We run storage rooms with standard 19-inch racks and need a two-unit (2U) rack storage server.
Staff often work on it alone, and must change disks and fans while it runs.

1. Volume: 2,000 a year.
2. Rack: EIA-310. M6 fixings lie 465.1 mm apart across and 76.2 mm apart in height. There is 450 mm clear between the posts, and the server may be 88.1 mm high.
3. The rack's slides carry the weight. They are 6 mm thick and 45 mm high, and take four M4 screws a side at half height, 85, 220, 355 and 490 mm behind the server's front face.
4. Length: at most 750 mm, with everything that sticks out in front.
5. Mass: at most 18 kg with disks.
6. Eight 3.5-inch SATA disks, changed from the front without tools. A disk's connector can take 40 N to plug or unplug; the hand should need no more than 30 N. A disk must not go in upside down.
7. Two more 2.5-inch disks inside, up to 9.5 mm high.
8. One 95 W processor now and a second later; six memory modules; six low-profile cards (five PCIe, one PCI). Keyboard, mouse, USB, serial, video and two network ports in the standard 158.75 x 44.45 mm opening.
9. Mains of 100 to 240 V through a C14 inlet. The first build draws about 300 W; keep at least half as much again in reserve.
10. Room air of 10 to 35 °C, moving front to rear. With 300 W and one fan stopped, the air may warm by 15 K. Fans change without tools, at 30 N or less.
11. Radio emission to CISPR 32, Class A.
12. At the front: power and reset switches, status lamps and two USB ports.
13. The service cover is ordered separately. Provide seats on which it fits and latches without tools.

## Design

**What the rack leaves us**

1. *Width and height.* Two 6 mm slides in a 450 mm opening leave 438 mm, so the chassis is 437 wide. Screws through its side walls are countersunk flush, because slides and cover skirts pass over them; so are those through the floor, where heads would add to the height. The top plate's screws stand out to 443.8 mm, but above the slides. The ear screws reach 447.4 mm, ahead of the slides. The top plate ends at 88.0 mm and its label at 88.1.

2. *One folded base.* Floor, walls and rims are one sheet of 1 mm galvanised steel. Its blank weighs about 0.62 x 0.637 x 7.85 = 3.1 kg. Sheet of 1.5 mm would add 1.6 kg to this piece alone, out of 18. The slides need only modest threads: 177 N over eight M4 collars is 22 N each on average.

**Where eight disks, the air and the boards go**

3. *Four columns, two rows.* Bays on a 108 mm pitch take 432 mm. The cage's roof is at 66 mm, which leaves 21 mm below the top plate for an air grille and the control board. Three rows of three lose: bare drives alone take 3 x 26.1 = 78.3 mm, which leaves about 10 mm for floor, roof, trays and air, and no place for switches.

4. *Supply beside the motherboard.* The two are 100 + 305 = 405 mm wide, in 435 mm inside. A supply laid across the chassis would put a 240 x 70 mm wall in the outlet of more than two fan places. A steel partition stands between supply and board. With the chassis's side wall, it also carries two brackets, each for a 2.5-inch drive hung below it: one in the 10 mm over the supply's lid, the other just ahead of the supply.

5. *Fans behind the disks.* A wall across the middle pulls air through the trays and pushes it over the board. An 80 mm frame in its carrier is 84.6 mm high and just fits; the next common size, 92 mm, is taller than the server. There are four places on a 92.5 mm pitch. Three are filled; the fourth, in front of the supply, stays empty. Between backplane and fan carriers, 60 mm is kept for cables.

**Unplugging a disk with one finger**

6. *A lever on each tray.* A plain pull handle would pass the connector's full 40 N to the hand, which is over the limit. The lever is 75.5 mm long from its pivot and its heel works at 13.2 mm, so the tip needs 40 x 13.2 / 75.5 = 7 N plus friction. Swung to 45 degrees, the heel pushes the tray 5 mm out against the front edge of the bay's wall. On closing, a toe enters a window in that wall and draws the tray home. A button with 2.5 mm of travel releases the lever, and a torsion spring starts it outward.

7. *Guiding the tray.* The 0.8 mm steel pan is 106.4 wide in a 107 mm bay: 0.3 mm of play a side. One side is only 19.5 mm high and passes under two dimples in the bay's wall. Upside down, the 30 mm side meets them and stops.

8. *Backplane.* Drives plug into one board, 426 mm wide, with 66 cm² of air windows. It is screwed to tapped tabs from behind, and lifts out through a 428 mm gap in the chassis rims.

**Changing a fan in a running server**

9. *Drop-in modules.* Each carrier slides down between two moulded guides, and its plug finds a socket on the right-hand guide. A barb on a springy tab snaps under a lug; a finger and thumb pinch it free. Screwed fans lose, because they need tools and a loose plug. A grille on the carrier and a mesh in the wall keep a hand off these blades, but not yet a fingertip: the grille's slots are 7 mm wide and the mesh's holes 9.5 mm, with the blades only 3 and 4.5 mm behind their outer faces. The processor's fan also turns within reach once the cover is off, and bare blades could cut a finger. So a 1 mm steel guard lies on it, held by the fan's own screws. Its slots are 4 mm wide and the blades turn 2 mm below its face: exactly the limits of ISO 13857, with no tolerance left.

**Heat and radio noise**

10. *Air.* 300 W at a 15 K rise needs 300 / (1.2 x 1005 x 0.015) = 16.6 l/s. Two fans move 94 l/s in free air, so there is room for resistance and leaks.

11. *Processor.* Thirty-six copper fins, 26 x 74 mm, give 0.139 m². At 30 W/m²K, 95 W puts them about 23 K above the air. In a 35 °C room, with the air warmed by 15 K, the fins reach 73 °C; whether the processor then stays within its limit has to be worked out from its data sheet before release. Four shoulder screws bottom on the backplate, so their springs alone set the pressure.

12. *Closed gaps.* Ten spring fingers bridge the gaps above and beside each tray and earth it. A thin stainless shield closes the opening round the rear ports.

**Making 2,000 a year**

- *Base, cage, fan wall, partition, rear pieces:* turret punch and brake. One sheet thickness, inner radius 1 mm, tapped collars instead of loose nuts.
- *Pans, levers, dividers, tray shields* (6,000 to 16,000 a year): progressive dies, with the shields' fingers formed on a multi-slide.
- *Top plate, brackets, ears, port shield:* laser, then bending. The processor fan's guard is cut by laser too, and stays flat.
- *Fan carriers and guides, bezels, buttons:* moulded in flame-retardant PC-ABS with 0.6 degrees of draft. Light pipes are clear PC.
- *Small heat sinks:* sawn from extruded aluminium. The processor's sink is skived from copper.
- *Handles:* bent aluminium bar.
- *Bought:* drives, 550 W supply with inlet, fans, sockets, connectors, chips, cables and fasteners.

**Order of assembly**

1. Clinch the standoffs; weld the dividers into the cage and the cage to the floor.
2. Screw on backplane and control board.
3. Snap guides and sockets to the fan wall; fit wall and partition.
4. Fit rear panel, port shield, card window and rear rail; drive the flush screws.
5. Fit the supply, insulating film and board supports, then the motherboard with its cooler already on.
6. Plug in the cables; fit brackets, top plate, label, ears and handles.
7. Drop in the fans. Slide in the trays with levers open, then press the levers shut.

**Check against the brief**

1. Volume: processes chosen for it; not costed.
2. Rack: missed in height. At nominal sizes the server is 88.1 high, with nothing to spare for tolerances, so some would come out too high. The width is met, with 447.4 at the widest point between the posts. So are the fixings: the ears' slots lie 465.1 mm apart across and 76.2 mm in height. Before release, the top plate, the cover's seats and the screw and rivet heads close under the cover must sit lower and the ears be shorter, by a tolerance sum still to be worked out, so that no server comes out too high.
3. Slides: met; 437 + 12 = 449 mm, with the four M4 threads a side where asked, provided that the slides begin at least 38 mm behind the front, clear of the ears.
4. Length: met, 666 mm over the handles.
5. Mass: estimated at 16 kg as drawn; to be weighed. That leaves out the inner disks, five memory modules, the second processor with its cooler, the cards and the cover. A cover of 1 mm steel alone adds about 0.46 x 0.44 x 7.85 = 1.6 kg, and the second processor with its copper cooler about 0.7 kg. That already makes 18.3 kg, so the limit is missed once everything is fitted. Before release, the full sum has to be worked out and the server made lighter by the excess.
6. Disks: eight bays, and upside-down trays are stopped. Trays swap without tools, but four screws fix a disk in its tray, so a bare disk can't be changed without a screwdriver. This stays open: either the pan must hold its disk without screws, or the buyer must agree to keep spare disks in trays, which is still to be asked. Hand force is 7 N by calculation; friction is to be tested.
7. Inner disks: missed for the second one. There are brackets for two, with 0.5 mm to spare over the supply, and a power plug for each, as a single plug would leave the second disk dead. But there is a data port and a data lead for only one. Before release, the motherboard needs a tenth data port, and the second disk its own data lead; whether the chipset can serve ten disks has to be worked out.
8. Computing: sockets, slots and ports are placed. The motherboard's copper so far carries only supply and management, so this need is missed, and no disk can be read, until the data tracks are laid.
9. Power: met; 550 W is 1.8 times 300 W, and the supply takes 100 to 240 V through a C14 inlet.
10. Air: to be tested. The empty fan place is open, and air can run back through it and through a stopped fan. The finger guard covers over a third of the processor fan's inlet, and the loss of air must be tested. The latch is estimated at 11 N, also to be tested. Before release, the openings in the carriers' grilles and the wall's mesh must be at most 4 mm wide too, so that no fingertip reaches the blades, and the air must be tested with them. The processor fan's guard needs narrower slots and more distance from the blades, by their tolerances.
11. Radio: to be tested with the cover on.
12. Front controls: met for the switches and for power, drive and fault lamps; missed for the two USB ports, which are there but wait for the data tracks of point 8.
13. Cover: met; three L-shaped slots a side and two latch notches.

Trade-offs I accept: there is one supply, so its failure stops the server. Supply and boards need a screwdriver and a shutdown.

The model doesn't have the changes of points 2, 5, 7 and 10 yet: it hasn't been made lighter, still has the top plate, cover seats, screw and rivet heads, ears, the guard and the openings of grilles and mesh at their present sizes, and lacks the tenth data port and the second inner disk's data lead.

design.py (build123d, millimetres) builds the pieces and their assembly, and ends with product, the parts list, where each made piece names the folder of its shop programs. Its other words: bodies: what moves as one, the first standing still; joins: how the copies of a body hold; joints: a tree, each at 0 in the pose drawn; after: joints that move first; holds_by: the pair that keeps a setting, or hand, or load; stops: copies that meet at the end of a range; followers: pushed along until they touch; springs: their two ends; cables: drawn only; order: each copy with the way it comes from, and how far; show: about six seconds of the product at work; comes_out: pulls right out; pushed: stays until it is moved on; limbs: a latch, tab or flap that bends as part of its piece; yearly: how many are made in a year; spec: the ratings, loads, sizes and flows of such a product; tools: tool points with their payload. Part 1 of 2:

FILE: design.py
"""2U rack storage server with its main cover off (only the cover's seats are built). The front is at +y; chassis panels share the origin under the rear edge's middle."""
from contextlib import contextmanager
from math import cos, radians, sin, tan

from build123d import *


T, R, DRAFT = 1, 1, 0.6  # chassis sheet, its inner bend radius, draft of the mouldings
M3_CLEAR, M4_CLEAR, CLINCH, HEAVY_CLINCH, COLLAR = 3.4, 4.5, 4.2, 5.4, 1
SIDES, COUNTERSINK = (-1, 1), {"d": 4.8, "hole": M3_CLEAR}

# Base and top plate
HALF, DEPTH, HEIGHT = 218.5, 640, 88
WALL, RIM, NARROW_RIM, RIM_Z, ROOF_Y = HALF - T / 2, 211, 214, 87, 460.5
COVER_SLOTS, RIB_Y, RIB = (25, 130, 231), 419.5, {"l": 380, "w": 14, "r": 2, "h": 1}
LABEL_Y, LABEL, LABEL_T = 552, (427, 164), 0.1
ROOF_SCREW, EAR_SCREWS = (480, 76), [(622, 16), (622, 72)]  # y, z
WALL_SCREWS, PANEL_SCREWS, RAIL_SCREW = [(356, 11), (356, 23), (356, 73)], [(7.5, 15), (7.5, 58)], (8, 77)  # y, z
SLIDE_HOLES = [(y, HEIGHT / 2) for y in (150, 285, 420, 555)]  # M4 for the rack's slides, which carry the weight

# Ears and handles: EIA-310, 2U
EAR_T, EAR_R, EAR_SPAN, RACK_HOLES, RACK_Z = 2, 2, 482.6, 465.1, (-38.1, -6.35, 6.35, 38.1)
HANDLE_X, HANDLE_W, HANDLE_BAR, HANDLE_FEET, HANDLE_REACH, HANDLE_R, HANDLE_TAP, SINK_D = 231, 10, 7, 25, 26, 13, 7.5, 7

# Drive cage and backplane
BAY, ROWS, CAGE_Z, MOUTH, BACKPLANE_Y = 108, (2, 33.5), 66, 636.5, 467.5
COLUMNS, DIVIDERS = [BAY * k for k in (-1.5, -0.5, 0.5, 1.5)], (-BAY, 0, BAY)
LEDGE_Z, LEDGES, LEDGE = ROWS[1] - T / 2, (500, 536, 572, 608), {"w": 28, "l": 5}
KEYS, KEY = [(y, z + 23) for y in (518, 590) for z in ROWS], {"d": 3, "h": 1.5}
TAB_Z, TAB_REACH, TAB_W = [z + 14.3 for z in ROWS], 8.5, 9
BACKPLANE_HOLES = [(x, z) for x in [BAY * k + TAB_REACH for k in (-2, -1, 0, 1)] + [2 * BAY - TAB_REACH] for z in TAB_Z]
PCB, BACKPLANE_T, BACKPLANE_X, BACKPLANE_Z = 1.6, 2, (-211.5, 214.5), (3, 65)
DATA_HEADERS = [(x, z) for x in (-48, -38, 59, 69) for z in (22, 48)]
POWER_INLETS, SPARE_HEADERS, HEADER_Z = (-184, -123), (-79, -65, 14, 28, 116, 160), 59.5
CONTROL, CONTROL_SIZE, CONTROL_HOLES = (165, 620.5, CAGE_Z + 3), (80, 33), [(-35, -8), (35, -8)]
USB_X, LAMP_X, SWITCH_X, CONTROL_PLUGS = (-29, -11), (2, 7.5, 13), (22, 33), [(0, -10), (18, -10)]

# Tray, about the middle of the pan's lower front edge
TRAY_Y, TRAY_H, PAN_HALF, PAN_T, PAN_L, LOW_SIDE, SKID = 622, 30, 53.2, 0.8, 153.2, 19.5, (3, 10)
DRIVE, DRIVE_END, DRIVE_Z = (101.6, 147, 26.1), -150.5, 1.8  # SFF-8301
TONGUE_X, TONGUE_W = -20.68, 33.39  # SFF-8323
DRIVE_HOLES, TONGUE_Z = [(DRIVE_END + y, DRIVE_Z + 6.35) for y in (28.5, 130.1)], DRIVE_Z + 3.5
DIMPLE = {"d": 6.4, "h": 1.6, "hole": 3.8}
BEZEL_D, WEB_Y, BEZEL_END, RAIL_T, FOIL_T, FOIL_R = 20, (2.4, 4), 48.8, 1.5, 0.15, 0.9
PIVOT, LEVER_H, LEVER_L, SWING = (-42, 10), 20, 75.5, 45
LEVER_FACE, TOE, HEEL, LEVER_BACK = BEZEL_D - PIVOT[1], (-12.5, 2), (-9.7, 9), [(-12.4, -0.3), (-3, -3.2)]  # about the pivot
BUTTON_X, BUTTON_TRAVEL, BUTTON_SPRING_Y, NECK = 34, 2.5, 14.2, 9.6
VENT, VENT_PITCH = 5, 6.2
VENT_X = [BUTTON_X + VENT / 2 + VENT_PITCH * k for k in range(-13, 2)]
BOSSES = [(VENT_X[k], TRAY_H / 2) for k in (1, 10)]
PIPE_X, PIPE_Z, PIPE_W, PIPE_PEGS = (51, PAN_HALF - PAN_T), (21.75, 27.25), 2.5, [(-45, 24.5), (-105, 24.5)]
WIRE, COIL_R, COIL_PITCH, COIL_TURNS, LEG_ANGLES, LEG_LENGTHS = 0.5, 1.6, 0.55, 5, (30, -47), (14.8, 6.4)
BUTTON_SPRING = {"wire": 0.4, "outer": 4.5, "fitted_length": 12.8}

# Fan wall
FAN_WALL_Y, FAN_WALL_Z, FAN_PITCH = 364.5, 86, 92.5
GUIDES = [FAN_PITCH * k for k in range(-2, 3)]
FAN_PLACES = [x + FAN_PITCH / 2 for x in GUIDES[:4]]
HOOK_Z, HOOK_DROP, GUIDE_HALF, GUIDE_DEPTH, LUG_Z, PLUG_Y, PLUG_Z, PLUG_STUD = (24, 62), 9, 3.5, 28.1, 78, 20.3, 40, 12
CARRIER, CARRIER_Y, CARRIER_WALL, TAB_Y, TAB_ROOT = 84.6, (1.8, 40.5), 1.5, (5.7, 33.8), 58
FAN_Z, FAN_FLANGE, TAB_SWING, RECESS_Y, THUMB_NOTCH = T + CARRIER / 2, FAN_PITCH - 2.6, 5.2, 25.5, (17, 14)
LEAD_Z, LEAD_WAY = 56.5, (6, 2)
FAN, COOLER_FAN = (80, 38, 71.5), (70, 15, 61.5)  # frame, depth, hole pitch
FAN_RIVETS = [(x * FAN[2] / 2, FAN_Z + z * FAN[2] / 2) for x in SIDES for z in SIDES]

# Supply bay
SUPPLY_X, SUPPLY, PANEL_Y = -157, (100, 240, 70), 16
SUPPLY_SCREWS, SUPPLY_FOOT = [(SUPPLY_X + x, z) for x in (-46, 46) for z in (8, 64)], (SUPPLY_X, 263)
PARTITION_X, PARTITION_Z, BEAM_X, BEAM_POST_Y, PARTITION_SCREW = -105.5, 81, -99.5, 357, (-97, 65)
BRACKET_X, BRACKET_Y, BRACKET_SCREWS, TONGUES, TONGUE_DROP = -158, (68.5, 301.5), (-29.5, 29.5), (-25, 30), 7.5
BEAM_HOLES = [(BEAM_X, y) for y in [b + s for b in BRACKET_Y for s in BRACKET_SCREWS] + [141, 216]]

# The feet of the cross members are screwed to the floor from below
WALL_FOOT, PANEL_FOOT, PARTITION_FOOT = [(x, 356) for x in FAN_PLACES], [(x, 8) for x in (-150, -50, 50, 150)], [(PARTITION_X + 5, y) for y in (70, 180, 290)]

# Rear: ATX port opening, low-profile slots
APERTURE_X, APERTURE_Z, SHIELD_T, SHIELD_R = (-99, 59.75), (5.8, 50.25), 0.3, 0.4
RAIL_Z, RAIL_RIVETS, RAIL_RIB_AT, RAIL_RIB = 85.5, [(-185, 9), (-128, 9)], (-24.5, 8), {"l": 144, "w": 3, "r": 1.4, "h": 0.6}
SLOT_PITCH, SHELF_Z, WINDOW_X, TOES = 20.32, 80.4, (61.5, 210.5), (84, 186)
POCKET_Z, POCKET = 5, {"l": 16, "w": 3, "h": 2.2}  # for the toe of a PCI bracket, 10.19 x 0.86
BLANKS = [73.8 + SLOT_PITCH * k for k in range(7)]
SHELF_HOLES = [(x, 9) for x in [64.8] + [x + 8.6 for x in BLANKS]]

# Motherboard: seven ATX holes and two of its own
BOARD_X, BOARD_Y, BOARD_Z = (-97, 208), (17.5, 271.5), 8
BOARD_TOP, BRACKET_ROOM = BOARD_Z + PCB, 1.5
BOARD_HOLES = [(191.5, 28), (67, 28), (-90.4, 51), (191.5, 183), (112.5, 206), (-90.4, 210), (191.5, 255.3), (67, 255.3), (-90.4, 255.3)]
SPARE_POSTS, SUPPORTS, FILM_T = [(x, 338) for x in (-88.5, -27, 67, 112.5, 195.5)], [(67, 277), (191.5, 277), (194, 106), (130, 106), (66, 120), (-80, 106), (20, 266)], 0.25  # the last five supports bear the board where plugs, cards and modules are pushed in
CPUS, COOLER_PITCH, FRAME_SCREWS = [(-9.3, 206), (6.6, 108)], 80, [(x, y) for x in (-18, 18) for y in (-31, 31)]
LANDS, SOCKET_CAVITY = (41, 43), (19, 21)
COOLER_HOLES = [(x * COOLER_PITCH / 2, y * COOLER_PITCH / 2) for x in SIDES for y in SIDES]
MEMORY, LATCH_Y = [(x + 9.2 * k, y) for x, y in ((-77, 189), (56.8, 120.5)) for k in range(3)], 70
*CARD_X, PCI_X = [x - 8 for x in BLANKS[1:]]  # a card stands beside the middle of its bracket
CARD_Y, CARD_LENGTHS, PCI_AT = 61.55, (89, 56), (PCI_X, 98.5)  # PCIe CEM: the key lies 59.05 from the bracket
REGULATORS, PUSH_PINS, REGULATOR_H = [(46.5, 213), (-49, 102.5)], (-34, 34), 1.5
CHIPSET, CHIPSET_H, CLIP_X, CLIP_Y, CLIP_R, CLIP_WIRE = (147.5, 197.5), 2.2, 23, 21, 2.5, 1
CLIP_KNEE, CLIP_LEG, CLIP_RISE = 6, 18, 10
CLIP_SLOPE = tan(radians(CLIP_RISE))
FAN_HEADERS, DATA_PORTS = [(0, 265), (46, 265), (156, 265)], [(198, y) for y in (147, 155, 163, 171, 193, 201, 209, 217, 225)]
MAIN_POWER, CPU_POWER, PANEL_HEADER, USB_HEADER, COOLER_HEADER = (-90, 114), (-90, 70), (130, 266), (203, 125), (-89, 240)
PORT_Y, KEYBOARD_X, STACK_X, DSUB_X, NETWORK_X = PANEL_Y + SHIELD_T, -84, -68, (-43.3, -7.2), (19.2, 38)
KEYBOARD, STACK, NETWORK = (14, 21, 28.5), (14.5, 17.5, 16), (16, 21, 13.5)

# Heat sinks
LID_Z, FRAME_T, SINK, SINK_BASE, FIN, FIN_PITCH, FINS, FIN_H = 8.5, 2, (72, 74), 4, 0.4, 2, 36, 26
SHROUD_Z, SHOULDER_Z, GROOVE_Z = 42, 19, (1.6, 2.25)
COOLER_SPRING = {"wire": 1, "outer": 7.2, "fitted_length": SHOULDER_Z - LID_Z}
REGULATOR_SINK = {"width": 9.6, "length": 76, "height": 14, "base": 2, "fin": 1.2, "count": 3}
CHIPSET_SINK = {"width": 38, "length": 38, "height": 12, "base": 2.5, "fin": 1.2, "count": 11}
FIN_END, CROSS_CUTS, CROSS_CUT = 30.5, (-7, 0, 7), 2.5

CUT, UP = Mode.SUBTRACT, (Align.CENTER, Align.CENTER, Align.MIN)
X, Y, Z = Vector(1, 0, 0), Vector(0, 1, 0), Vector(0, 0, 1)
PLANES = {"x": (Plane.YZ, X), "y": (Plane.XZ, Y), "z": (Plane.XY, Z)}


@contextmanager
def extruded(axis, start, end, mode=Mode.ADD, taper=0):
    """What is sketched inside runs along the axis from start to end. Sketches are in (y, z), (x, z) or (x, y)."""
    plane, way = PLANES[axis]
    with BuildSketch(plane.offset(start * plane.z_dir.dot(way))) as sketch:
        yield
    extrude(sketch.sketch, amount=(end - start) * plane.z_dir.dot(way), dir=plane.z_dir, taper=taper, mode=mode)


def cut(axis, start, end):
    return extruded(axis, start, end, CUT)


def block(xs, ys, zs, mode=Mode.ADD):
    with Locations(tuple(sum(span) / 2 for span in (xs, ys, zs))):
        Box(*[abs(b - a) for a, b in (xs, ys, zs)], mode=mode)


def about(middle, size):
    return middle - size / 2, middle + size / 2


def facing(point, way):
    return Plane(origin=point, z_dir=way).location


def outline(*points):
    with BuildLine() as line:
        Polyline(*points, close=True)
    make_face(line.edges())


def fold(axis, start, end, *points, t=T, r=R):
    """Bent sheet whose middle follows the points."""
    with extruded(axis, start, end):
        with BuildLine() as line:
            FilletPolyline(*points, radius=r + t / 2)
        trace(line.line, line_width=t)


def collars(points, way, thread):
    """Tapped collars, drawn out of the face that the points lie on. Their screws take 0.4 N m (M3) and 0.7 N m (M4)."""
    with Locations(*[facing(p, way) for p in points]):
        Cylinder((thread + T) / 2, COLLAR, align=UP)
        Cylinder(thread / 2, 2 * T, mode=CUT)


def countersinks(points, way):
    """For M3, in the face that the points lie on, which looks this way."""
    with Locations(*[facing(p, way) for p in points]):
        CounterSinkHole(COUNTERSINK["hole"] / 2, COUNTERSINK["d"] / 2, T, 90)


def dimples(points, way, t, d, h, **_):
    """Pushed this way from the face that the points lie on."""
    for rise, mode in ((t, Mode.ADD), (0, CUT)):
        with Locations(*[facing(Vector(p) + rise * way, way) for p in points]):
            Cone(d / 2 + h, d / 2, h, align=UP, mode=mode)


def rib(at, top, l, w, r, h):
    for z, mode in ((top, Mode.ADD), (top - T, CUT)):
        with extruded("z", z, z + h, mode, taper=45), Locations(at):
            RectangleRounded(l + 2 * h, w + 2 * h, r + h)


def honeycomb(left, bottom, columns, rows, size=4.4):
    spots = [(left + (size + 1.2) * (i + j % 2 / 2), bottom + (size + 0.5) * j) for j in range(rows) for i in range(columns)]
    with Locations(*spots):
        RegularPolygon(size / 2, 6, major_radius=False, rotation=30)


# ---- Chassis

def side_screws(s):
    return [(s * HALF, *p) for p in WALL_SCREWS + PANEL_SCREWS + [RAIL_SCREW] * (s > 0)]


def floor_screws():
    return [(*p, 0) for p in WALL_FOOT + PANEL_FOOT + PARTITION_FOOT]


def make_base():
    with BuildPart() as base:
        fold("y", 0, ROOF_Y - 1, (-RIM, RIM_Z - T / 2), (-WALL, RIM_Z - T / 2), (-WALL, T / 2), (WALL, T / 2), (WALL, RIM_Z - T / 2), (RIM, RIM_Z - T / 2))
        fold("y", ROOF_Y - 1, MOUTH, (-WALL, RIM_Z - 3), (-WALL, T / 2), (WALL, T / 2), (WALL, RIM_Z - 3))
        block(about(0, 2 * NARROW_RIM), (434, ROOF_Y), (RIM_Z - T, RIM_Z), CUT)  # the backplane lifts out here
        countersinks(floor_screws(), -Z)
        rib((0, RIB_Y), T, **RIB)
        with cut("z", 0, T):
            with Locations(*BOARD_HOLES, *SPARE_POSTS, SUPPLY_FOOT):
                Circle(HEAVY_CLINCH / 2)
            with Locations(*[(x, PANEL_Y + T / 2) for x in TOES]):
                Rectangle(10.4, T + 0.2)
        for s in SIDES:
            with cut("x", s * (HALF - 3), s * HALF):
                for y in COVER_SLOTS:  # L slots for the main cover's studs
                    outline((y, 77), (y + 25, 77), (y + 25, 81), (y + 13, 81), (y + 13, HEIGHT), (y, HEIGHT))
            countersinks(side_screws(s), s * X)
            collars([(s * (HALF - T), *p) for p in EAR_SCREWS + SLIDE_HOLES], -s * X, 4)
            collars([(s * (HALF - T), *ROOF_SCREW)], -s * X, 3)
        with cut("x", -HALF, T - HALF), Locations(*[(y + k, PARTITION_Z - TONGUE_DROP) for y in BRACKET_Y for k in TONGUES]):
            Rectangle(10.4, T + 0.2)
        with cut("x", HALF - T, HALF), Locations((85, 48)), GridLocations(5.5, 5.5, 16, 6):
            Rectangle(4, 4)
    return base.part


def make_top_plate():
    skin, top = HALF + T / 2, HEIGHT - T / 2
    with BuildPart() as plate:
        fold("y", ROOF_Y, MOUTH, (-skin, 68), (-skin, top), (skin, top), (skin, 68))
        fold("x", -HALF + 2, HALF - 2, (MOUTH - 5, top), (DEPTH - T / 2, top), (DEPTH - T / 2, HEIGHT - 6))
        for s in SIDES:
            block(about(s * skin, T), (602, MOUTH), (4, 70))  # leg under the ear
            with cut("x", s * HALF, s * (HALF + T)):
                with Locations(*EAR_SCREWS):
                    Circle(M4_CLEAR / 2)
                with Locations(ROOF_SCREW):
                    Circle(M3_CLEAR / 2)
    return plate.part


def make_label():
    with BuildPart() as label, extruded("z", 0, LABEL_T):
        RectangleRounded(*LABEL, 4)
    return label.part


def make_ear():
    """The right ear, about the middle of the front face; turned over, it is the left one."""
    leg, front = HALF + T + EAR_T / 2, -EAR_T / 2
    with BuildPart() as ear:
        fold("z", -HEIGHT / 2, HEIGHT / 2, (leg, -36), (leg, front), (EAR_SPAN / 2, front), t=EAR_T, r=EAR_R)
        with cut("x", leg - EAR_T, leg + EAR_T):
            for s in SIDES:
                outline((-10, s * HEIGHT / 2), (-36, s * HEIGHT / 2), (-36, s * 30))
            with Locations(*[(y - DEPTH, z - HEIGHT / 2) for y, z in EAR_SCREWS]):
                Circle(M4_CLEAR / 2)
        fillet(ear.edges().filter_by(Axis.Y).group_by(Axis.X)[-1], 2)
        with cut("y", -EAR_T, 0), Locations(*[(RACK_HOLES / 2, z) for z in RACK_Z]):
            SlotOverall(9, 7)
        with Locations(*[facing((HANDLE_X, -EAR_T, s * HANDLE_FEET), -Y) for s in SIDES]):
            CounterSinkHole(M4_CLEAR / 2, SINK_D / 2, EAR_T, 90)
    return ear.part


def make_handle():
    with BuildPart() as handle:
        mid = HANDLE_REACH - HANDLE_BAR / 2
        fold("x", *about(0, HANDLE_W), (0, -HANDLE_FEET), (mid, -HANDLE_FEET), (mid, HANDLE_FEET), (0, HANDLE_FEET), t=HANDLE_BAR, r=HANDLE_R - HANDLE_BAR / 2)
        for d, depth in ((4, HANDLE_TAP), (3.3, HANDLE_TAP + 2)):
            with cut("y", 0, depth), GridLocations(0, 2 * HANDLE_FEET, 1, 2):
                Circle(d / 2)
    return handle.part


def bay_wall_features(x, s):
    """Windows for the levers' toes, keys that stop a tray which is upside down, and the tapped tabs that carry the backplane and stop the trays."""
    if s > 0:  # the left wall of a bay
        with cut("x", *about(x, T)), Locations(*[(TRAY_Y + PIVOT[1] + TOE[1] + 0.1, z + TRAY_H / 2 + k * (LEVER_H - T) / 2) for z in ROWS for k in SIDES]):
            Rectangle(8, 3, align=(Align.MAX, Align.CENTER))
        dimples([(x - T / 2, *p) for p in KEYS], X, T, **KEY)
    for z in TAB_Z:
        fold("z", *about(z, TAB_W), (x, BACKPLANE_Y + 6), (x, BACKPLANE_Y + T / 2), (x + s * (TAB_REACH + TAB_W / 2), BACKPLANE_Y + T / 2))
    collars([(x + s * TAB_REACH, BACKPLANE_Y + T, z) for z in TAB_Z], Y, 3)


def make_drive_cage():
    side, top, face = 2 * BAY, CAGE_Z - T / 2, DEPTH - 1.5 * T
    with BuildPart() as cage:
        fold("y", BACKPLANE_Y + 4, MOUTH, (12 - side, 1.5 * T), (-side, 1.5 * T), (-side, top), (side, top), (side, 1.5 * T), (side - 12, 1.5 * T))
        fold("x", 3 - side, side - 3, (MOUTH - 5, top), (face, top), (face, RIM_Z - 2))
        for s in SIDES:
            bay_wall_features(s * side, -s)
            for y in LEDGES:  # lanced ledges under the upper trays
                block(about(s * side, T), about(y, LEDGE["w"]), (LEDGE_Z, LEDGE_Z + LEDGE["l"]), CUT)
                block((s * side, s * (side - LEDGE["l"])), about(y, LEDGE["w"]), about(LEDGE_Z, T))
            with cut("x", *about(s * side, T)), Locations(EAR_SCREWS[0], SLIDE_HOLES[-1]):  # room for the screws' tips
                Circle(M4_CLEAR / 2)
        with cut("z", CAGE_Z - T, CAGE_Z), Locations(CONTROL[:2]), Locations(*CONTROL_HOLES):
            Circle(CLINCH / 2)
        with cut("y", *about(face, T)):
            honeycomb(-206, 73, 57, 2)
            with Locations((CONTROL[0], CONTROL[2] + PCB)):
                with Locations(*[(x, 3.8) for x in USB_X]):
                    Rectangle(15, 7.6)
                with Locations(*[(x, 2) for x in LAMP_X]):
                    Circle(1.7)
                with Locations(*[(x, 3.8) for x in SWITCH_X]):
                    Rectangle(4.4, 7.6)
    return cage.part


def make_divider():
    foot, head = 1.5 * T, CAGE_Z - 1.5 * T
    with BuildPart() as divider:
        block(about(0, T), (BACKPLANE_Y + 4, MOUTH), (foot + 2.5, head - 2.5))
        for k, s in enumerate(SIDES * 3):  # feet and head tabs point left and right in turn
            ys = about(490 + 26 * k, 22)
            fold("y", *ys, (s * 11, foot), (0, foot), (0, foot + 5))
            fold("y", *ys, (-s * 11, head), (0, head), (0, head - 5))
        for y, s in [(y + 9 * s, s) for y in LEDGES for s in SIDES]:  # pairs of ledges under the upper trays
            block(about(0, T), about(y, 15), (LEDGE_Z - 2.5, LEDGE_Z + 7), CUT)
            fold("y", *about(y, 12), (0, LEDGE_Z - 5), (0, LEDGE_Z), (s * 5.5, LEDGE_Z))
        bay_wall_features(0, 1)
    return divider.part

def make_fan_wall():
    web, top, end = FAN_WALL_Y - T / 2, FAN_WALL_Z - T / 2, RIM - 1
    mesh = [p for p in GridLocations(10.7, 10.7, 7, 7) if p.position.length < 35]
    with BuildPart() as wall:
        fold("x", -end, end, (web - 14, 1.5 * T), (web, 1.5 * T), (web, top), (web - 12, top))
        collars([(*p, 2 * T) for p in WALL_FOOT], Z, 3)
        for s in SIDES:
            for span in ((5, 29), (69, 77)):
                fold("z", *span, (s * (end - 5), web), (s * (WALL - T), web), (s * (WALL - T), web - 15))
            collars([(s * (HALF - 2 * T), *p) for p in WALL_SCREWS], -s * X, 3)
            block((s * 193, s * end), about(web, T), (29, 69), CUT)  # way for the cables
            block(about(s * 187, 13), (web - 4, web + T), (top - 4, HEIGHT), CUT)  # seat of the cover's latch
        with cut("y", *about(web, T)):
            with Locations(*[(x, FAN_Z + 0.5) for x in FAN_PLACES]), Locations(*mesh):
                Rectangle(9.5, 9.5)  # guard, still too coarse to stop a fingertip
            with Locations(*[(x, 8.5) for x in GUIDES]):
                Rectangle(14, 7)  # way for a fan lead with its plug
            with Locations(*[(x, z + 6.2) for x in GUIDES for z in HOOK_Z]):
                Rectangle(2.2, 12.4)
            with Locations(*[(x, z - HOOK_DROP + 0.9) for x in GUIDES for z in HOOK_Z]):
                Rectangle(2.2, 2.4)
        with cut("z", *about(top, T)), Locations((BEAM_X, BEAM_POST_Y)):
            Circle(M3_CLEAR / 2)
    return wall.part

def make_partition():
    top, edge = PARTITION_Z - T / 2, BEAM_X + 4
    with BuildPart() as partition:
        fold("y", PANEL_Y + 3, 349, (PARTITION_X + 9, 1.5 * T), (PARTITION_X, 1.5 * T), (PARTITION_X, top), (edge, top))
        fold("y", 349, BEAM_POST_Y + 5.5, (PARTITION_X, 64), (PARTITION_X, top), (edge, top))
        fold("z", *about(PARTITION_SCREW[1], 16), (PARTITION_X, 25), (PARTITION_X, PANEL_Y + T / 2), (PARTITION_SCREW[0] + 5, PANEL_Y + T / 2))
        collars([(*p, PARTITION_Z - T) for p in BEAM_HOLES], -Z, 3)
        collars([(*p, 2 * T) for p in PARTITION_FOOT], Z, 3)
        collars([(PARTITION_SCREW[0], PANEL_Y + T, PARTITION_SCREW[1])], Y, 3)
        with cut("z", *about(top, T)), Locations((BEAM_X, BEAM_POST_Y)):
            Circle(CLINCH / 2)
        with cut("x", *about(PARTITION_X, T)), Locations((190, 40)), GridLocations(56, 0, 5, 1):  # ways for the harness
            Circle(22)
    return partition.part


def make_drive_bracket():
    left = -51
    with BuildPart() as bracket:
        fold("y", -45, 50, (BEAM_X - BRACKET_X + 5, T / 2), (left, T / 2), (left, -5))
        for y in TONGUES:
            fold("y", *about(y, 10), (left, -3), (left, -TONGUE_DROP), (-HALF - BRACKET_X, -TONGUE_DROP))
        fillet(bracket.edges().filter_by(Axis.Z).group_by(Axis.X)[-1], 2)
        with cut("z", 0, T):
            with GridLocations(61.72, 76.6, 2, 2), Locations((0, 0)):  # SFF-8201
                Circle(M3_CLEAR / 2)
            with Locations(*[(BEAM_X - BRACKET_X, y) for y in BRACKET_SCREWS]):
                Circle(M3_CLEAR / 2)
    return bracket.part


def make_rear_panel():
    web, top, ledge, end = PANEL_Y - T / 2, RAIL_Z - 1.5 * T, SHELF_Z - 1.5 * T, HALF - 4
    with BuildPart() as panel:
        fold("x", -end, end, (2.5, 1.5 * T), (web, 1.5 * T), (web, ledge - 3))
        collars([(*p, 2 * T) for p in PANEL_FOOT], Z, 3)
        fold("x", -end, 57, (web, 70), (web, top), (2.5, top))
        fold("x", 60, WINDOW_X[1], (web, 70), (web, ledge), (2.5, ledge))
        for s in SIDES:
            fold("z", 5, 68, (s * (end - 5), web), (s * (WALL - T), web), (s * (WALL - T), 1))
            collars([(s * (HALF - 2 * T), *p) for p in PANEL_SCREWS], -s * X, 3)
        collars([(*p, ledge - T / 2) for p in SHELF_HOLES], -Z, 3)
        block(APERTURE_X, about(web, T), APERTURE_Z, CUT)
        block((66, 209), about(web, T), (8, 72), CUT)
        block(about(SUPPLY_X, 84), about(web, T), (6, 68), CUT)
        with cut("y", *about(web, T)):
            honeycomb(-86, 56, 25, 5)
            honeycomb(SUPPLY_X - 45, 76, 17, 1)
            with Locations(*SUPPLY_SCREWS):
                Circle(2)
            with Locations(PARTITION_SCREW):
                Circle(M3_CLEAR / 2)
        with cut("z", *about(top, T)), Locations(*RAIL_RIVETS):
            Circle(1.65)
    return panel.part


def make_rear_rail():
    top, end = RAIL_Z - T / 2, HALF - 4
    with BuildPart() as rail:
        fold("x", -end, end, (PANEL_Y, top), (T / 2, top), (T / 2, 71))
        fold("z", *about(RAIL_SCREW[1], 10), (end - 5, T / 2), (WALL - T, T / 2), (WALL - T, 13))  # end tab
        collars([(HALF - 2 * T, *RAIL_SCREW)], -X, 3)
        rib(RAIL_RIB_AT, RAIL_Z, **RAIL_RIB)
        block((59, end), (5.5, PANEL_Y), about(top, T), CUT)
        with cut("z", *about(top, T)), Locations(*RAIL_RIVETS):
            Circle(1.65)
    return rail.part


def make_card_window():
    """Seven vented slot covers, each held by four webs until a screwdriver in its cross breaks it out."""
    web, top = PANEL_Y + T / 2, SHELF_Z - T / 2
    with BuildPart() as window:
        fold("x", *WINDOW_X, (web, T), (web, top), (2.5, top))
        for x in TOES:
            block(about(x, 10), about(web, T), (0, T))
        for y, mode in ((PANEL_Y + T, Mode.ADD), (PANEL_Y, CUT)):  # bridges that hold the brackets' toes
            with extruded("z", *about(POCKET_Z, POCKET["w"]), mode), Locations(*[(x, y) for x in BLANKS]):
                Trapezoid(POCKET["l"], POCKET["h"], 45, align=(Align.CENTER, Align.MIN))
        with cut("y", *about(web, T)), Locations(*[(x, 41) for x in BLANKS]):
            with GridLocations(11, 0, 2, 1):
                Rectangle(1, 60)
            with Locations((0, -29.5)):
                Rectangle(7, 1)
            with GridLocations(4.2, 5.2, 2, 11):
                Rectangle(3, 4)
            with Locations((SLOT_PITCH / 2, 0)), GridLocations(0, 5.2, 1, 11):
                Rectangle(4, 4)
        with cut("z", top - 7, SHELF_Z), Locations(*[(x, 0) for x in BLANKS]):
            outline((-6, 18), (-6, 10), (-4, 4.5), (4, 4.5), (6, 10), (6, 18), (5, 18), (5, 10.2), (3.3, 5.5), (-3.3, 5.5), (-5, 10.2), (-5, 18))
        with cut("z", top - 2.5, SHELF_Z):
            with Locations(*[(x, 10.5) for x in BLANKS]):
                Rectangle(6, 1.2)
            with Locations(*[(x, 12.5) for x in BLANKS]):
                Rectangle(1.2, 10)
            with Locations(*SHELF_HOLES):
                Circle(1.6)
    return window.part


def make_port_shield():
    """Its two flanges spring through the port opening and catch behind the panel. It bears on the faces of all ports, and a finger presses on each tall shell."""
    face, (low, high) = PANEL_Y + SHIELD_T / 2, APERTURE_Z
    with BuildPart() as shield:
        fold("x", APERTURE_X[0] + 1, APERTURE_X[1] - 1, (10, low + 0.8), (12.5, low - 0.35), (face, low + 0.45), (face, high - 0.45), (12.5, high + 0.35), (10, high - 0.8), t=SHIELD_T, r=SHIELD_R)
        block((APERTURE_X[0] - 1.5, APERTURE_X[1] + 1.5), about(face, SHIELD_T), (low + 2, high - 2))
        with cut("y", *about(face, SHIELD_T)):
            with Locations((KEYBOARD_X, BOARD_TOP + 14.3)), GridLocations(0, 15.5, 1, 2):
                Circle(6)
            for xs, w, h in (([STACK_X], 14, 15), (DSUB_X, 30, 11), (NETWORK_X, 15, 13)):
                with Locations(*[(x, BOARD_TOP + h / 2 + 0.5) for x in xs]):
                    Rectangle(w, h)
        for x, (_, _, h) in [(KEYBOARD_X, KEYBOARD), (STACK_X, STACK), *[(x, NETWORK) for x in NETWORK_X]]:
            top = BOARD_TOP + h
            block(about(x, 6), about(face, SHIELD_T), (top - 7.5, top + 3), CUT)
            fold("x", *about(x, 4), (face, top + 4), (face, top + 1.5), (face + 5, top + 0.12), (face + 7, top + 1), t=SHIELD_T, r=SHIELD_R)
    return shield.part


def make_insulator():
    with BuildPart() as film:
        block((BOARD_X[0] + 1, 204), (20, 304), (0, FILM_T))
        fillet(film.edges().filter_by(Axis.Z), 2)
        with cut("z", 0, FILM_T), Locations(*BOARD_HOLES):
            Circle(3.5)
    return film.part


# ---- Drive tray

def make_tray_pan():
    """The low left side passes under the bay's keys. The rear corners are skids, which lift the tray on to its ledges."""
    side, floor, bend, (tip, skid) = PAN_HALF - PAN_T / 2, PAN_T / 2, 2 * PAN_T, [y - PAN_L for y in SKID]
    vents = [(x, 15.5 + VENT_PITCH * (k - 1.5)) for x in VENT_X for k in range(4)]
    with BuildPart() as pan:
        fold("y", -PAN_L, -2.6, (-side, LOW_SIDE), (-side, floor), (side, floor), (side, TRAY_H), t=PAN_T, r=PAN_T)
        fold("x", -50, 50, (-8, floor), (-floor, floor), (-floor, TRAY_H - 1), t=PAN_T, r=PAN_T)
        with cut("z", 0, PAN_T):
            outline(*[(s * x, y) for s in SIDES for x, y in ((PAN_HALF - bend, -PAN_L), (PAN_HALF - bend, skid), (42, 28 - PAN_L))[::s]])
            with Locations((0, -62)):
                RectangleRounded(70, 85, 8)
        for s, top in zip(SIDES, (LOW_SIDE, TRAY_H)):
            with cut("x", 0, s * PAN_HALF):
                outline((-PAN_L, 0), (tip, 0), (tip, bend), (-PAN_L, 2 * bend))
                outline((-PAN_L, top), (-PAN_L, top - 2.5), (skid, top))
            axis = Vector(s * (PAN_HALF - bend), tip, bend)  # the skid's edge winds through the bend
            quarter = Face(Wire.make_polygon([axis + (s * x, 0, -z) for x, z in ((0.4, 0), (2, 0), (2, 2), (0, 2), (0, 0.4))]))
            add(Solid.extrude_linear_with_rotation(quarter, axis, (skid - tip) * Y, s * 90), mode=CUT)
            dimples([(s * PAN_HALF, *p) for p in DRIVE_HOLES], -s * X, PAN_T, **DIMPLE)  # they reach the drive and sink the screws' heads
        with cut("x", -PAN_HALF, PAN_HALF), Locations(*DRIVE_HOLES):
            Circle(DIMPLE["hole"] / 2)
        with cut("x", *about(side, PAN_T)), Locations(*PIPE_PEGS):
            Circle(1.25)
        with cut("y", -PAN_T, 0):
            stop = (VENT_X[-2], TRAY_H / 2)  # the button's tail rests against the edge of this hole
            with Locations(stop, *[p for p in vents if all((Vector(p) - Vector(c)).length > VENT for c in [*BOSSES, stop])]):
                Rectangle(VENT, VENT)
            with Locations(*BOSSES):
                Circle(1.2)
    return pan.part


def make_tray_shield():
    """Clamped between pan and bezel. Its fingers earth the tray, close the gaps round it, centre it and press it on to its ledges."""
    face, wall, roof = FOIL_T / 2, (BAY - T) / 2, ROWS[1] - ROWS[0]
    with BuildPart() as shield:
        with extruded("y", 0, FOIL_T):
            with Locations((0, 15.5)):
                Rectangle(101, 26.8)
            for left, right in ((-34.5, 15), (21, 48)):
                with Locations(((left + right) / 2, 15.5)):
                    RectangleRounded(right - left, 23.6, 1, mode=CUT)
            with Locations(*BOSSES):
                Circle(1.2, mode=CUT)
        for k in range(8):
            fold("x", *about(10.4 * (k - 3.5), 8), (face, 28), (face, TRAY_H + 0.3), (-9, roof - 0.06), (-12, TRAY_H + 0.4), t=FOIL_T, r=FOIL_R)
        for s in SIDES:
            fold("z", 8, 19, (s * 49, face), (s * 51.6, face), (s * (wall - 0.03), 6), (s * 52.4, 8.5), t=FOIL_T, r=FOIL_R)
    return shield.part


def button_pocket():
    with BuildPart() as pocket, extruded("y", WEB_Y[0], BEZEL_D - RAIL_T, taper=DRAFT), Locations((BUTTON_X, TRAY_H / 2)):
        Rectangle(BEZEL_END - BUTTON_X, TRAY_H - 3.8, align=(Align.MIN, Align.CENTER))
    return pocket.part


def make_tray_bezel():
    left, right, mid = 0.3 - PAN_HALF, BEZEL_END + 1.8, TRAY_H / 2
    toe, back = [Vector(PIVOT) + Vector(p).rotate(Axis.Z, SWING) for p in LEVER_BACK]
    foot, ridge = [toe + (back - toe) * k for k in (0.45, 0.95)]
    with BuildPart() as bezel:
        block((ridge.X, 20.5), WEB_Y, (0.1, TRAY_H - 0.1))
        for start, end, taper in ((FOIL_T, WEB_Y[1], 0), (WEB_Y[1], BEZEL_D, DRAFT)):
            with extruded("y", start, end, taper=taper), Locations(((left + right) / 2, mid)), GridLocations(0, TRAY_H - 2, 1, 2):
                Rectangle(right - left, 1.8)
            with extruded("y", start, end, taper=taper), Locations((BEZEL_END + 0.9, mid)):
                Rectangle(1.8, TRAY_H - 2)
            with extruded("y", start, min(end, 7), taper=taper), Locations(*BOSSES):
                Circle(2.3)
        with extruded("y", WEB_Y[0], BEZEL_D, taper=DRAFT), Locations((BUTTON_X, mid)):  # rails of the button, right behind its head
            Rectangle(BEZEL_END + 1 - BUTTON_X, TRAY_H - 2, align=(Align.MIN, Align.CENTER))
        add(button_pocket(), mode=CUT)
        block((BUTTON_X, BEZEL_END), (BEZEL_D - RAIL_T, BEZEL_D), about(mid, NECK + 0.4), CUT)
        with extruded("y", WEB_Y[1], PIVOT[1] + 4, taper=DRAFT), Locations((PIVOT[0], mid)), GridLocations(0, LEVER_H + 3.8, 1, 2):
            Rectangle(5, 3.6)  # bearings of the lever
        for s in SIDES:  # stops of the open lever
            with extruded("z", mid + s * (LEVER_H / 2 - 2), mid + s * (mid - 1)):
                outline((foot.X, WEB_Y[0]), (ridge.X + 2, WEB_Y[0]), (ridge.X + 2, WEB_Y[1]), ridge, foot)
        with cut("y", *WEB_Y), Locations((-9.7, mid)), GridLocations(25, 0, 2, 1):
            RectangleRounded(23.4, 24, 1.5)
        with cut("y", 0, BEZEL_D), Locations(*BOSSES):
            Circle(0.85)
        with cut("z", 0, TRAY_H), Locations(PIVOT):
            Circle(1)
    return bezel.part


def make_tray_lever():
    """About its pivot. The heel pushes the tray 5 out; the toe catches it from 7 out, and draws it against its stop."""
    flange, face, back = (LEVER_H - T) / 2, LEVER_FACE - T / 2, LEVER_BACK[1][1]
    with BuildPart() as lever:
        fold("x", -3, LEVER_L, (back, flange), (face, flange), (face, -flange), (back, -flange))
        for s in SIDES:
            with extruded("z", *about(s * flange, T)):
                outline((-3, LEVER_FACE - 2.5), (-5, LEVER_FACE - 2.5), (-5, LEVER_FACE), (HEEL[0] + 1, LEVER_FACE), HEEL, Vector(HEEL) + (2, -2), (-10, 1.8), TOE, *LEVER_BACK)
        with cut("z", -LEVER_H, LEVER_H):
            Circle(1.1)
        with cut("y", *about(face, T)), Locations((35.5, 0)), GridLocations(17.6, 0, 4, 1):
            RectangleRounded(16, 12, 1.5)
    return lever.part


def make_tray_button():
    """Head and back bar ride on the two faces of the bezel's rails. The steep nose is both the thumb's ridge and the lever's ramp."""
    x, end, face, back = BUTTON_X, BEZEL_END - BUTTON_TRAVEL - 0.18, BEZEL_D + 0.05, BEZEL_D - RAIL_T - 0.05
    with BuildPart() as button:
        for s in SIDES:
            with extruded("z", 0, s * 7, taper=DRAFT):
                outline((x - 1.9, face), (end, face), (end, face + 1.6), (x + 2, face + 1.6), (x + 0.8, face + 4), (x - 0.4, face + 4), (x - 1.9, face + 0.3))
                outline((x, back), (x, back - 1.5), (end, back - 1.5), (end, back))
            with extruded("z", 0, s * NECK / 2, taper=DRAFT):
                outline((x, 4.5), (x + 2, 4.5), (x + 2, face + 1), (x, face + 1))
                outline((end - 1.6, back - 1), (end, back - 1), (end, face + 1), (end - 1.6, face + 1))
        block((x, x + 1.9), (-1.5, 5), about(0, VENT - 0.8))  # tail
        with extruded("x", x + 1, x + 8), Locations((BUTTON_SPRING_Y, 0)):
            Circle(1.6)
    return button.part


def make_light_pipe():
    with BuildPart() as pipe:
        for z in PIPE_Z:
            block(PIPE_X, (DRIVE_END - 2, BEZEL_D), about(z, PIPE_W))
        for y, z in PIPE_PEGS:
            block(PIPE_X, about(y, 4), PIPE_Z)
        with extruded("x", PIPE_X[1], PAN_HALF - 0.1), Locations(*PIPE_PEGS):
            Circle(1.15)
    return pipe.part


def spring_legs():
    """Root and tip of the torsion spring's two legs."""
    height = COIL_PITCH * (COIL_TURNS + (LEG_ANGLES[1] - LEG_ANGLES[0] + 180) / 360)
    ways = [X.rotate(Axis.Z, a) for a in LEG_ANGLES]
    roots = [COIL_R * ways[0].rotate(Axis.Z, 90), COIL_R * ways[1].rotate(Axis.Z, -90) + height * Z]
    return [(root, root + length * way) for root, way, length in zip(roots, ways, LEG_LENGTHS)]


def make_lever_spring():
    with BuildPart() as spring:
        with extruded("z", -WIRE / 2, spring_legs()[1][0].Z + WIRE / 2):
            Circle(COIL_R + WIRE / 2)
            Circle(COIL_R - WIRE / 2, mode=CUT)
        for root, tip in spring_legs():
            with Locations(facing(root, tip - root)):
                Cylinder(WIRE / 2 - 0.01, (tip - root).length, align=UP)
    return spring.part


def make_tube(outer, inner, length):
    with BuildPart() as tube, extruded("z", 0, length):
        Circle(outer / 2)
        Circle(inner / 2, mode=CUT)
    return tube.part


def make_coil_spring(wire, outer, fitted_length):
    return make_tube(outer, outer - 2 * wire, fitted_length)


def make_drive():
    half = DRIVE[0] / 2
    with BuildPart() as drive:
        block((-half, half), (DRIVE_END, DRIVE_END + DRIVE[1]), (DRIVE_Z, DRIVE_Z + DRIVE[2]))
        block(about(TONGUE_X, 45), (DRIVE_END, DRIVE_END + 5), (DRIVE_Z, DRIVE_Z + 7), CUT)
        block(about(TONGUE_X, TONGUE_W), (DRIVE_END, DRIVE_END + 5), about(TONGUE_Z, 1.2))
        for s in SIDES:
            with cut("x", s * (half - 5), s * half), Locations(*DRIVE_HOLES):
                Circle(1.75)
    return drive.part


# ---- Fan modules, about the foot of the fan wall's front face

def make_fan_guide():
    low, top, post = 13, LUG_Z + 2.5, GUIDE_DEPTH - 1.5
    with BuildPart() as guide:
        for s in SIDES:
            with extruded("x", 0, s * GUIDE_HALF, taper=DRAFT):  # foot, rail and lug, with the carrier's flared groove between them, and the front post
                outline((0, low), (1.5, low), (1.5, top - 2.5), (0.7, top), (0, top))
                outline((4.1, low), (5.6, low), (5.6, LUG_Z), (14, LUG_Z), (14, top), (5.8, top), (4.1, LUG_Z))
                outline((post, low), (GUIDE_DEPTH, low), (GUIDE_DEPTH, LUG_Z - 3), (post, LUG_Z - 3))
        with extruded("x", -1, 1):
            outline((1, low + 0.2), (post + 1, low + 0.2), (post + 1, PLUG_Z - 12), (13.8, PLUG_Z - 12), (13.8, top - 0.2), (1, top - 0.2))
            for z in HOOK_Z:  # barbed hooks
                tip = z - HOOK_DROP
                outline((1, z), (1, z + 3), (-2.6, z + 3), (-2.6, tip), (-1.5, tip), (-0.6, tip + 1.5), (-0.6, tip + 2), (-1.05, tip + 2), (-1.05, z))
        block((-1, 1), about(PLUG_Y, 6.2), (PLUG_Z - 20, PLUG_Z - 17), CUT)  # window for the socket's barbs
    return guide.part


def carrier_cavity():
    with BuildPart() as cavity, extruded("y", CARRIER_Y[0], CARRIER_Y[1] - 2, taper=DRAFT), Locations((0, FAN_Z)):
        RectangleRounded(CARRIER - 2 * CARRIER_WALL, CARRIER - 2 * CARRIER_WALL, 1)
    return cavity.part

def make_fan_carrier():
    half, top, (back, front) = CARRIER / 2, FAN_Z + CARRIER / 2, CARRIER_Y
    with BuildPart() as carrier:
        with extruded("y", back, front, taper=DRAFT), Locations((0, FAN_Z)):
            RectangleRounded(CARRIER, CARRIER, 1.5)
        with extruded("x", *about(0, FAN_FLANGE)):  # flanges, tapered at the foot
            outline((back, 14), (back + 0.8, 14), (back + 2, 18), (back + 2, LUG_Z), (back, LUG_Z))
        add(carrier_cavity(), mode=CUT)
        with cut("y", front - 2, front), Locations((0, FAN_Z)):  # grille
            for outer, inner in ((38, 31), (29.4, 22.6), (21, 14)):
                Circle(outer)
                Circle(inner, mode=CUT)
            for angle in range(0, 180, 45):
                Rectangle(80, 1.8, rotation=angle, mode=CUT)
        with cut("y", front - 2, front), Locations(*FAN_RIVETS):
            Circle(2.2)
        for grow, depth in ((0, 2.2), (1.5, 0.6)):  # finger recess
            with cut("z", top - depth, top):
                with Locations((-37, RECESS_Y)):
                    Circle(10 + grow)
                with Locations((-half - 4.2, RECESS_Y)):
                    Rectangle(12, 30, mode=CUT)
        with cut("x", -half, 2.5 - half), Locations((RECESS_Y, top)):  # it opens sideways, for the thumb on the neighbour's tab
            RectangleRounded(THUMB_NOTCH[0], 2 * THUMB_NOTCH[1], 5)
        block((half - 6, half - CARRIER_WALL - 0.2), (TAB_Y[0] - 2.7, TAB_Y[1] + 2.7), (top - 0.6, top), CUT)  # slot behind the latch tab, with its rim
        block((half - 4.5, half - CARRIER_WALL - 0.2), (TAB_Y[0] - 1.2, TAB_Y[1] + 1.2), (top - 2.5, top), CUT)
        for y in (TAB_Y[0] - 0.6, TAB_Y[1] + 0.6):
            block((half - 3, half), about(y, 1.2), (TAB_ROOT, top), CUT)
        with extruded("y", *TAB_Y):  # thumb lip
            outline((half - 1, top - 2), (half + 4, top - 2), (half + 4.5, top - 1.5), (half + 4.5, top - 1), (half + 4, top - 0.4), (half - 1, top - 0.4))
        with extruded("y", 7.5, 13.5):  # barb
            outline((half - 1, LUG_Z - 5), (half + 1.6, LUG_Z - 0.7), (half + 1.6, LUG_Z - 0.3), (half - 1, LUG_Z - 0.3))
        block((half - 3, half), about(PLUG_Y, 6), about(PLUG_Z + PLUG_STUD, 4), CUT)
        block((half - 3, half), about(PLUG_Y, LEAD_WAY[0]), about(LEAD_Z, LEAD_WAY[1]), CUT)  # way for the fan's lead to its plug
    return carrier.part

def make_fan_frame(size, depth, pitch):
    """Air leaves at z = 0."""
    with BuildPart() as frame:
        for z in (0, depth - 4):
            with extruded("z", z, z + 4):
                RectangleRounded(size, size, 4)
        Cylinder(size / 2 - 0.2, depth, align=UP)
        if size < FAN[0]:  # closed corners, for screws that pass right through
            with GridLocations(pitch, pitch, 2, 2):
                Cylinder(3.4, depth, align=UP)
        with cut("z", 0, depth):
            Circle(size / 2 - 1.6)
            with GridLocations(pitch, pitch, 2, 2):
                Circle(2.15 if size > 70 else 1.7)
        with extruded("z", 0, 2):
            Circle(0.22 * size)
            for angle in (45, 135):
                Rectangle(size - 2, 3, rotation=angle)
        Cylinder(4, depth - 4, align=UP)
    return frame.part


def make_fan_rotor(size, depth, pitch, blades=9):
    hub, tip = 0.22 * size, size / 2 - 2.6
    with BuildPart() as rotor:
        with extruded("z", 2.5, depth - 0.5):
            Circle(hub)
        with BuildSketch(Plane.XY.offset(3), mode=Mode.PRIVATE) as section:
            outline((hub - 1, -1), (tip * 0.75, 0), (tip * 0.985, 4), (tip * 0.975, 6.5), (tip * 0.75, 2.5), (hub - 1, 1.5))
        blade = Solid.extrude_linear_with_rotation(section.face().moved(Pos(Z=3)), (0, 0, 3), (0, 0, depth - 4), 28)
        with PolarLocations(0, blades):
            add(blade)
        with cut("z", 0, depth - 4):
            Circle(4.05)
    return rotor.part


def make_fan_plug():
    wall = CARRIER / 2 - FAN_PITCH / 2 - 0.1
    with BuildPart() as plug:
        block((wall, 3), about(0, 11), (0, PLUG_STUD + 2))
        with extruded("z", *about(PLUG_STUD, 3.8)):  # barbed stud
            outline(*[(wall - x, s * y) for s in SIDES for x, y in ((0, 2.9), (1.7, 2.9), (1.7, 3.5), (2.6, 2.6))[::s]])
        block(about(0, 3.6), about(0, 9.4), (-7, 0))
        chamfer(plug.edges().group_by(Axis.Z)[0], 0.8)
    return plug.part


def make_fan_socket():
    with BuildPart() as socket:
        block(about(0, 6.4), about(0, 12.6), (-20, 0))
        block(about(0, 2.1), about(0, 12.6), (-20, -12), CUT)  # barbed legs astride the guide's blade
        with extruded("y", *about(0, 6)):
            for s in SIDES:
                outline((1.1 * s, -17.1), (0.5 * s, -17.1), (1.1 * s, -19.5))
        block(about(0, 3.8), about(0, 9.6), (-8, 0), CUT)
        with extruded("z", 0, -0.8, CUT, taper=45):
            Rectangle(5.4, 11.2)
    return socket.part


# ---- Boards

def make_motherboard():
    (left, right), (rear, front) = BOARD_X, BOARD_Y
    with BuildPart() as board:
        with extruded("z", 0, PCB):  # the rear edge steps back for the cards' brackets
            outline((left, rear), (WINDOW_X[0], rear), (WINDOW_X[0] + 3, rear + BRACKET_ROOM), (right, rear + BRACKET_ROOM), (right, front), (left, front))
        fillet(board.edges().filter_by(Axis.Z), 2)
        with cut("z", 0, PCB):
            for points, d in motherboard_holes():
                with Locations(*points):
                    Circle(d / 2)
    return board.part


def around(centres, offsets):
    return [(x + u, y + v) for x, y in centres for u, v in offsets]


def motherboard_holes():
    return [(BOARD_HOLES, 4), (around(CPUS, COOLER_HOLES), 4.8), (around(CPUS, FRAME_SCREWS), M3_CLEAR), (around(REGULATORS, [(0, y) for y in PUSH_PINS]), 3)]


def backplane_windows():
    """Middle and size of each air window."""
    return [((x + u, z), size) for x in COLUMNS for u, z, size in ((-22, 22.5, (36, 17)), (-22, 49.5, (36, 7)), (32, 30, (18, 44)))]


def make_backplane():
    """Lies flat, its y the chassis's z, with the drives' sockets underneath."""
    with BuildPart() as board, extruded("z", 0, BACKPLANE_T):
        with Locations((sum(BACKPLANE_X) / 2, sum(BACKPLANE_Z) / 2)):
            RectangleRounded(*[b - a for a, b in (BACKPLANE_X, BACKPLANE_Z)], 1)
        for middle, size in backplane_windows():
            with Locations(middle):
                RectangleRounded(*size, 2, mode=CUT)
        with Locations(*BACKPLANE_HOLES):
            Circle(M3_CLEAR / 2, mode=CUT)
    return board.part


def make_control_board():
    with BuildPart() as board, extruded("z", 0, PCB):
        RectangleRounded(*CONTROL_SIZE, 2)
        with Locations(*CONTROL_HOLES):
            Circle(M3_CLEAR / 2, mode=CUT)
    return board.part


# ---- Heat sinks

def make_processor_sink():
    with BuildPart() as sink:
        Box(*SINK, SINK_BASE, align=UP)
        with extruded("z", SINK_BASE, SINK_BASE + FIN_H), Locations((FIN / 2 - FIN_PITCH / 2, 0)), GridLocations(FIN_PITCH, 0, FINS, 1):
            Rectangle(FIN, SINK[1])
    return sink.part


def make_cooler_frame():
    with BuildPart() as frame, extruded("z", 0, FRAME_T):
        Rectangle(66, 66)
        for angle in (45, 135):
            SlotCenterToCenter(COOLER_PITCH * 2**0.5, 11, rotation=angle)
        RectangleRounded(40, 44, 3, mode=CUT)
        with Locations(*COOLER_HOLES):
            Circle(2.4, mode=CUT)
    return frame.part


def shroud_collars():
    return [(x * COOLER_FAN[2] / 2, y * COOLER_FAN[2] / 2, SHROUD_Z - T) for x in SIDES for y in SIDES]


def make_cooler_shroud():
    side, top = SINK[0] / 2 + T / 2, SHROUD_Z - T / 2
    with BuildPart() as shroud:
        fold("y", *about(0, SINK[1] - 2), (-side, LID_Z), (-side, top), (side, top), (side, LID_Z))
        collars(shroud_collars(), -Z, 3)
        with cut("z", *about(top, T)):
            Circle(32)
    return shroud.part


def make_cooler_guard():
    """Lies on the processor's fan. Its slots are too narrow for a fingertip to reach the blades."""
    size, _, pitch = COOLER_FAN
    with BuildPart() as guard:
        with extruded("z", 0, T):
            RectangleRounded(size, size, 4)
        with cut("z", 0, T):
            for outer, inner in ((33, 29), (27.8, 23.8), (22.6, 18.6)):
                Circle(outer)
                Circle(inner, mode=CUT)
            for angle in range(0, 180, 45):
                Rectangle(size, 1.8, rotation=angle, mode=CUT)
            with GridLocations(pitch, pitch, 2, 2):
                Circle(M3_CLEAR / 2)
    return guard.part


def comb(width, length, height, base, fin, count):
    """Section of an extruded sink."""
    lefts = [-width / 2 + k * (width - fin) / (count - 1) for k in range(count)]
    teeth = [p for x in lefts for p in ((x, base), (x, height), (x + fin, height), (x + fin, base))]
    return [(-width / 2, 0), *teeth[1:-1], (width / 2, 0)]


def make_regulator_sink():
    size = REGULATOR_SINK
    with BuildPart() as sink:
        with extruded("y", *about(0, size["length"])):
            outline(*comb(**size))
        for s in SIDES:
            block(about(0, 4), (s * FIN_END, s * size["length"]), (size["base"], size["height"]), CUT)
        with cut("z", 0, size["base"]), Locations(*[(0, y) for y in PUSH_PINS]):
            Circle(1.6)
    return sink.part


def make_chipset_sink():
    size = CHIPSET_SINK
    with BuildPart() as sink:
        with extruded("y", *about(0, size["length"])):
            outline(*comb(**size))
        for y in CROSS_CUTS:
            block(about(0, size["width"]), about(y, CROSS_CUT), (size["base"], size["height"]), CUT)
    return sink.part


def make_sink_clip():
    with BuildPart() as clip:
        leg = ((0, 0), (CLIP_KNEE, 0), (CLIP_KNEE + CLIP_LEG, CLIP_LEG * CLIP_SLOPE))
        with BuildLine():
            wire = FilletPolyline(*[(s * CLIP_X, s * y, z) for s in SIDES for y, z in leg[::s]], radius=CLIP_R)
        with BuildSketch(Plane(wire @ 0, z_dir=wire % 0)):
            Circle(CLIP_WIRE / 2)
        sweep()
    return clip.part


# ---- Bought parts; those on a board stand on z = 0

def make_body(w, l, h, *pockets):
    """A housing with pockets, each given by its spans."""
    with BuildPart() as body:
        Box(w, l, h, align=UP)
        for pocket in pockets:
            block(*pocket, CUT)
    return body.part


def make_card_slot(length, w=7.5, key=11.6):
    start = 2 - length / 2
    return make_body(w, length, 11, *[(about(0, 1.8), ys, (3, 11)) for ys in ((start, start + key), (start + key + 1.8, -start))])


def make_long_card_slot():
    end = CARD_LENGTHS[0] / 2
    with BuildPart() as slot:
        add(make_card_slot(CARD_LENGTHS[0]))
        with extruded("z", 0, 11):  # the catch for a card's hook
            outline((-3.75, end), (3.75, end), (5, end + 10), (3, end + 13), (1.5, end + 13), (3, end + 9), (2.4, end + 5))
    return slot.part


def make_memory_slot():
    with BuildPart() as slot:
        add(make_body(7, 146, 7, (about(0, 1.5), about(0, 146), (2.5, 7)), *[(about(0, 6), about(s * LATCH_Y, 6), (0, 7)) for s in SIDES]))
        with cut("x", *about(0, 7)), Locations(*[(s * LATCH_Y, 3) for s in SIDES]):
            Circle(1)
    return slot.part


def make_memory_latch():
    with BuildPart() as latch:
        Box(6, 6, 15, align=UP)
        with extruded("x", *about(0, 7)), Locations((0, 3)):  # pivot
            Circle(1)
        with extruded("x", -1.5, 1.5):  # nose in the module's notch
            outline((-3, 12.2), (-4.1, 12.2), (-4.1, 13.6), (-3, 15))
    return latch.part
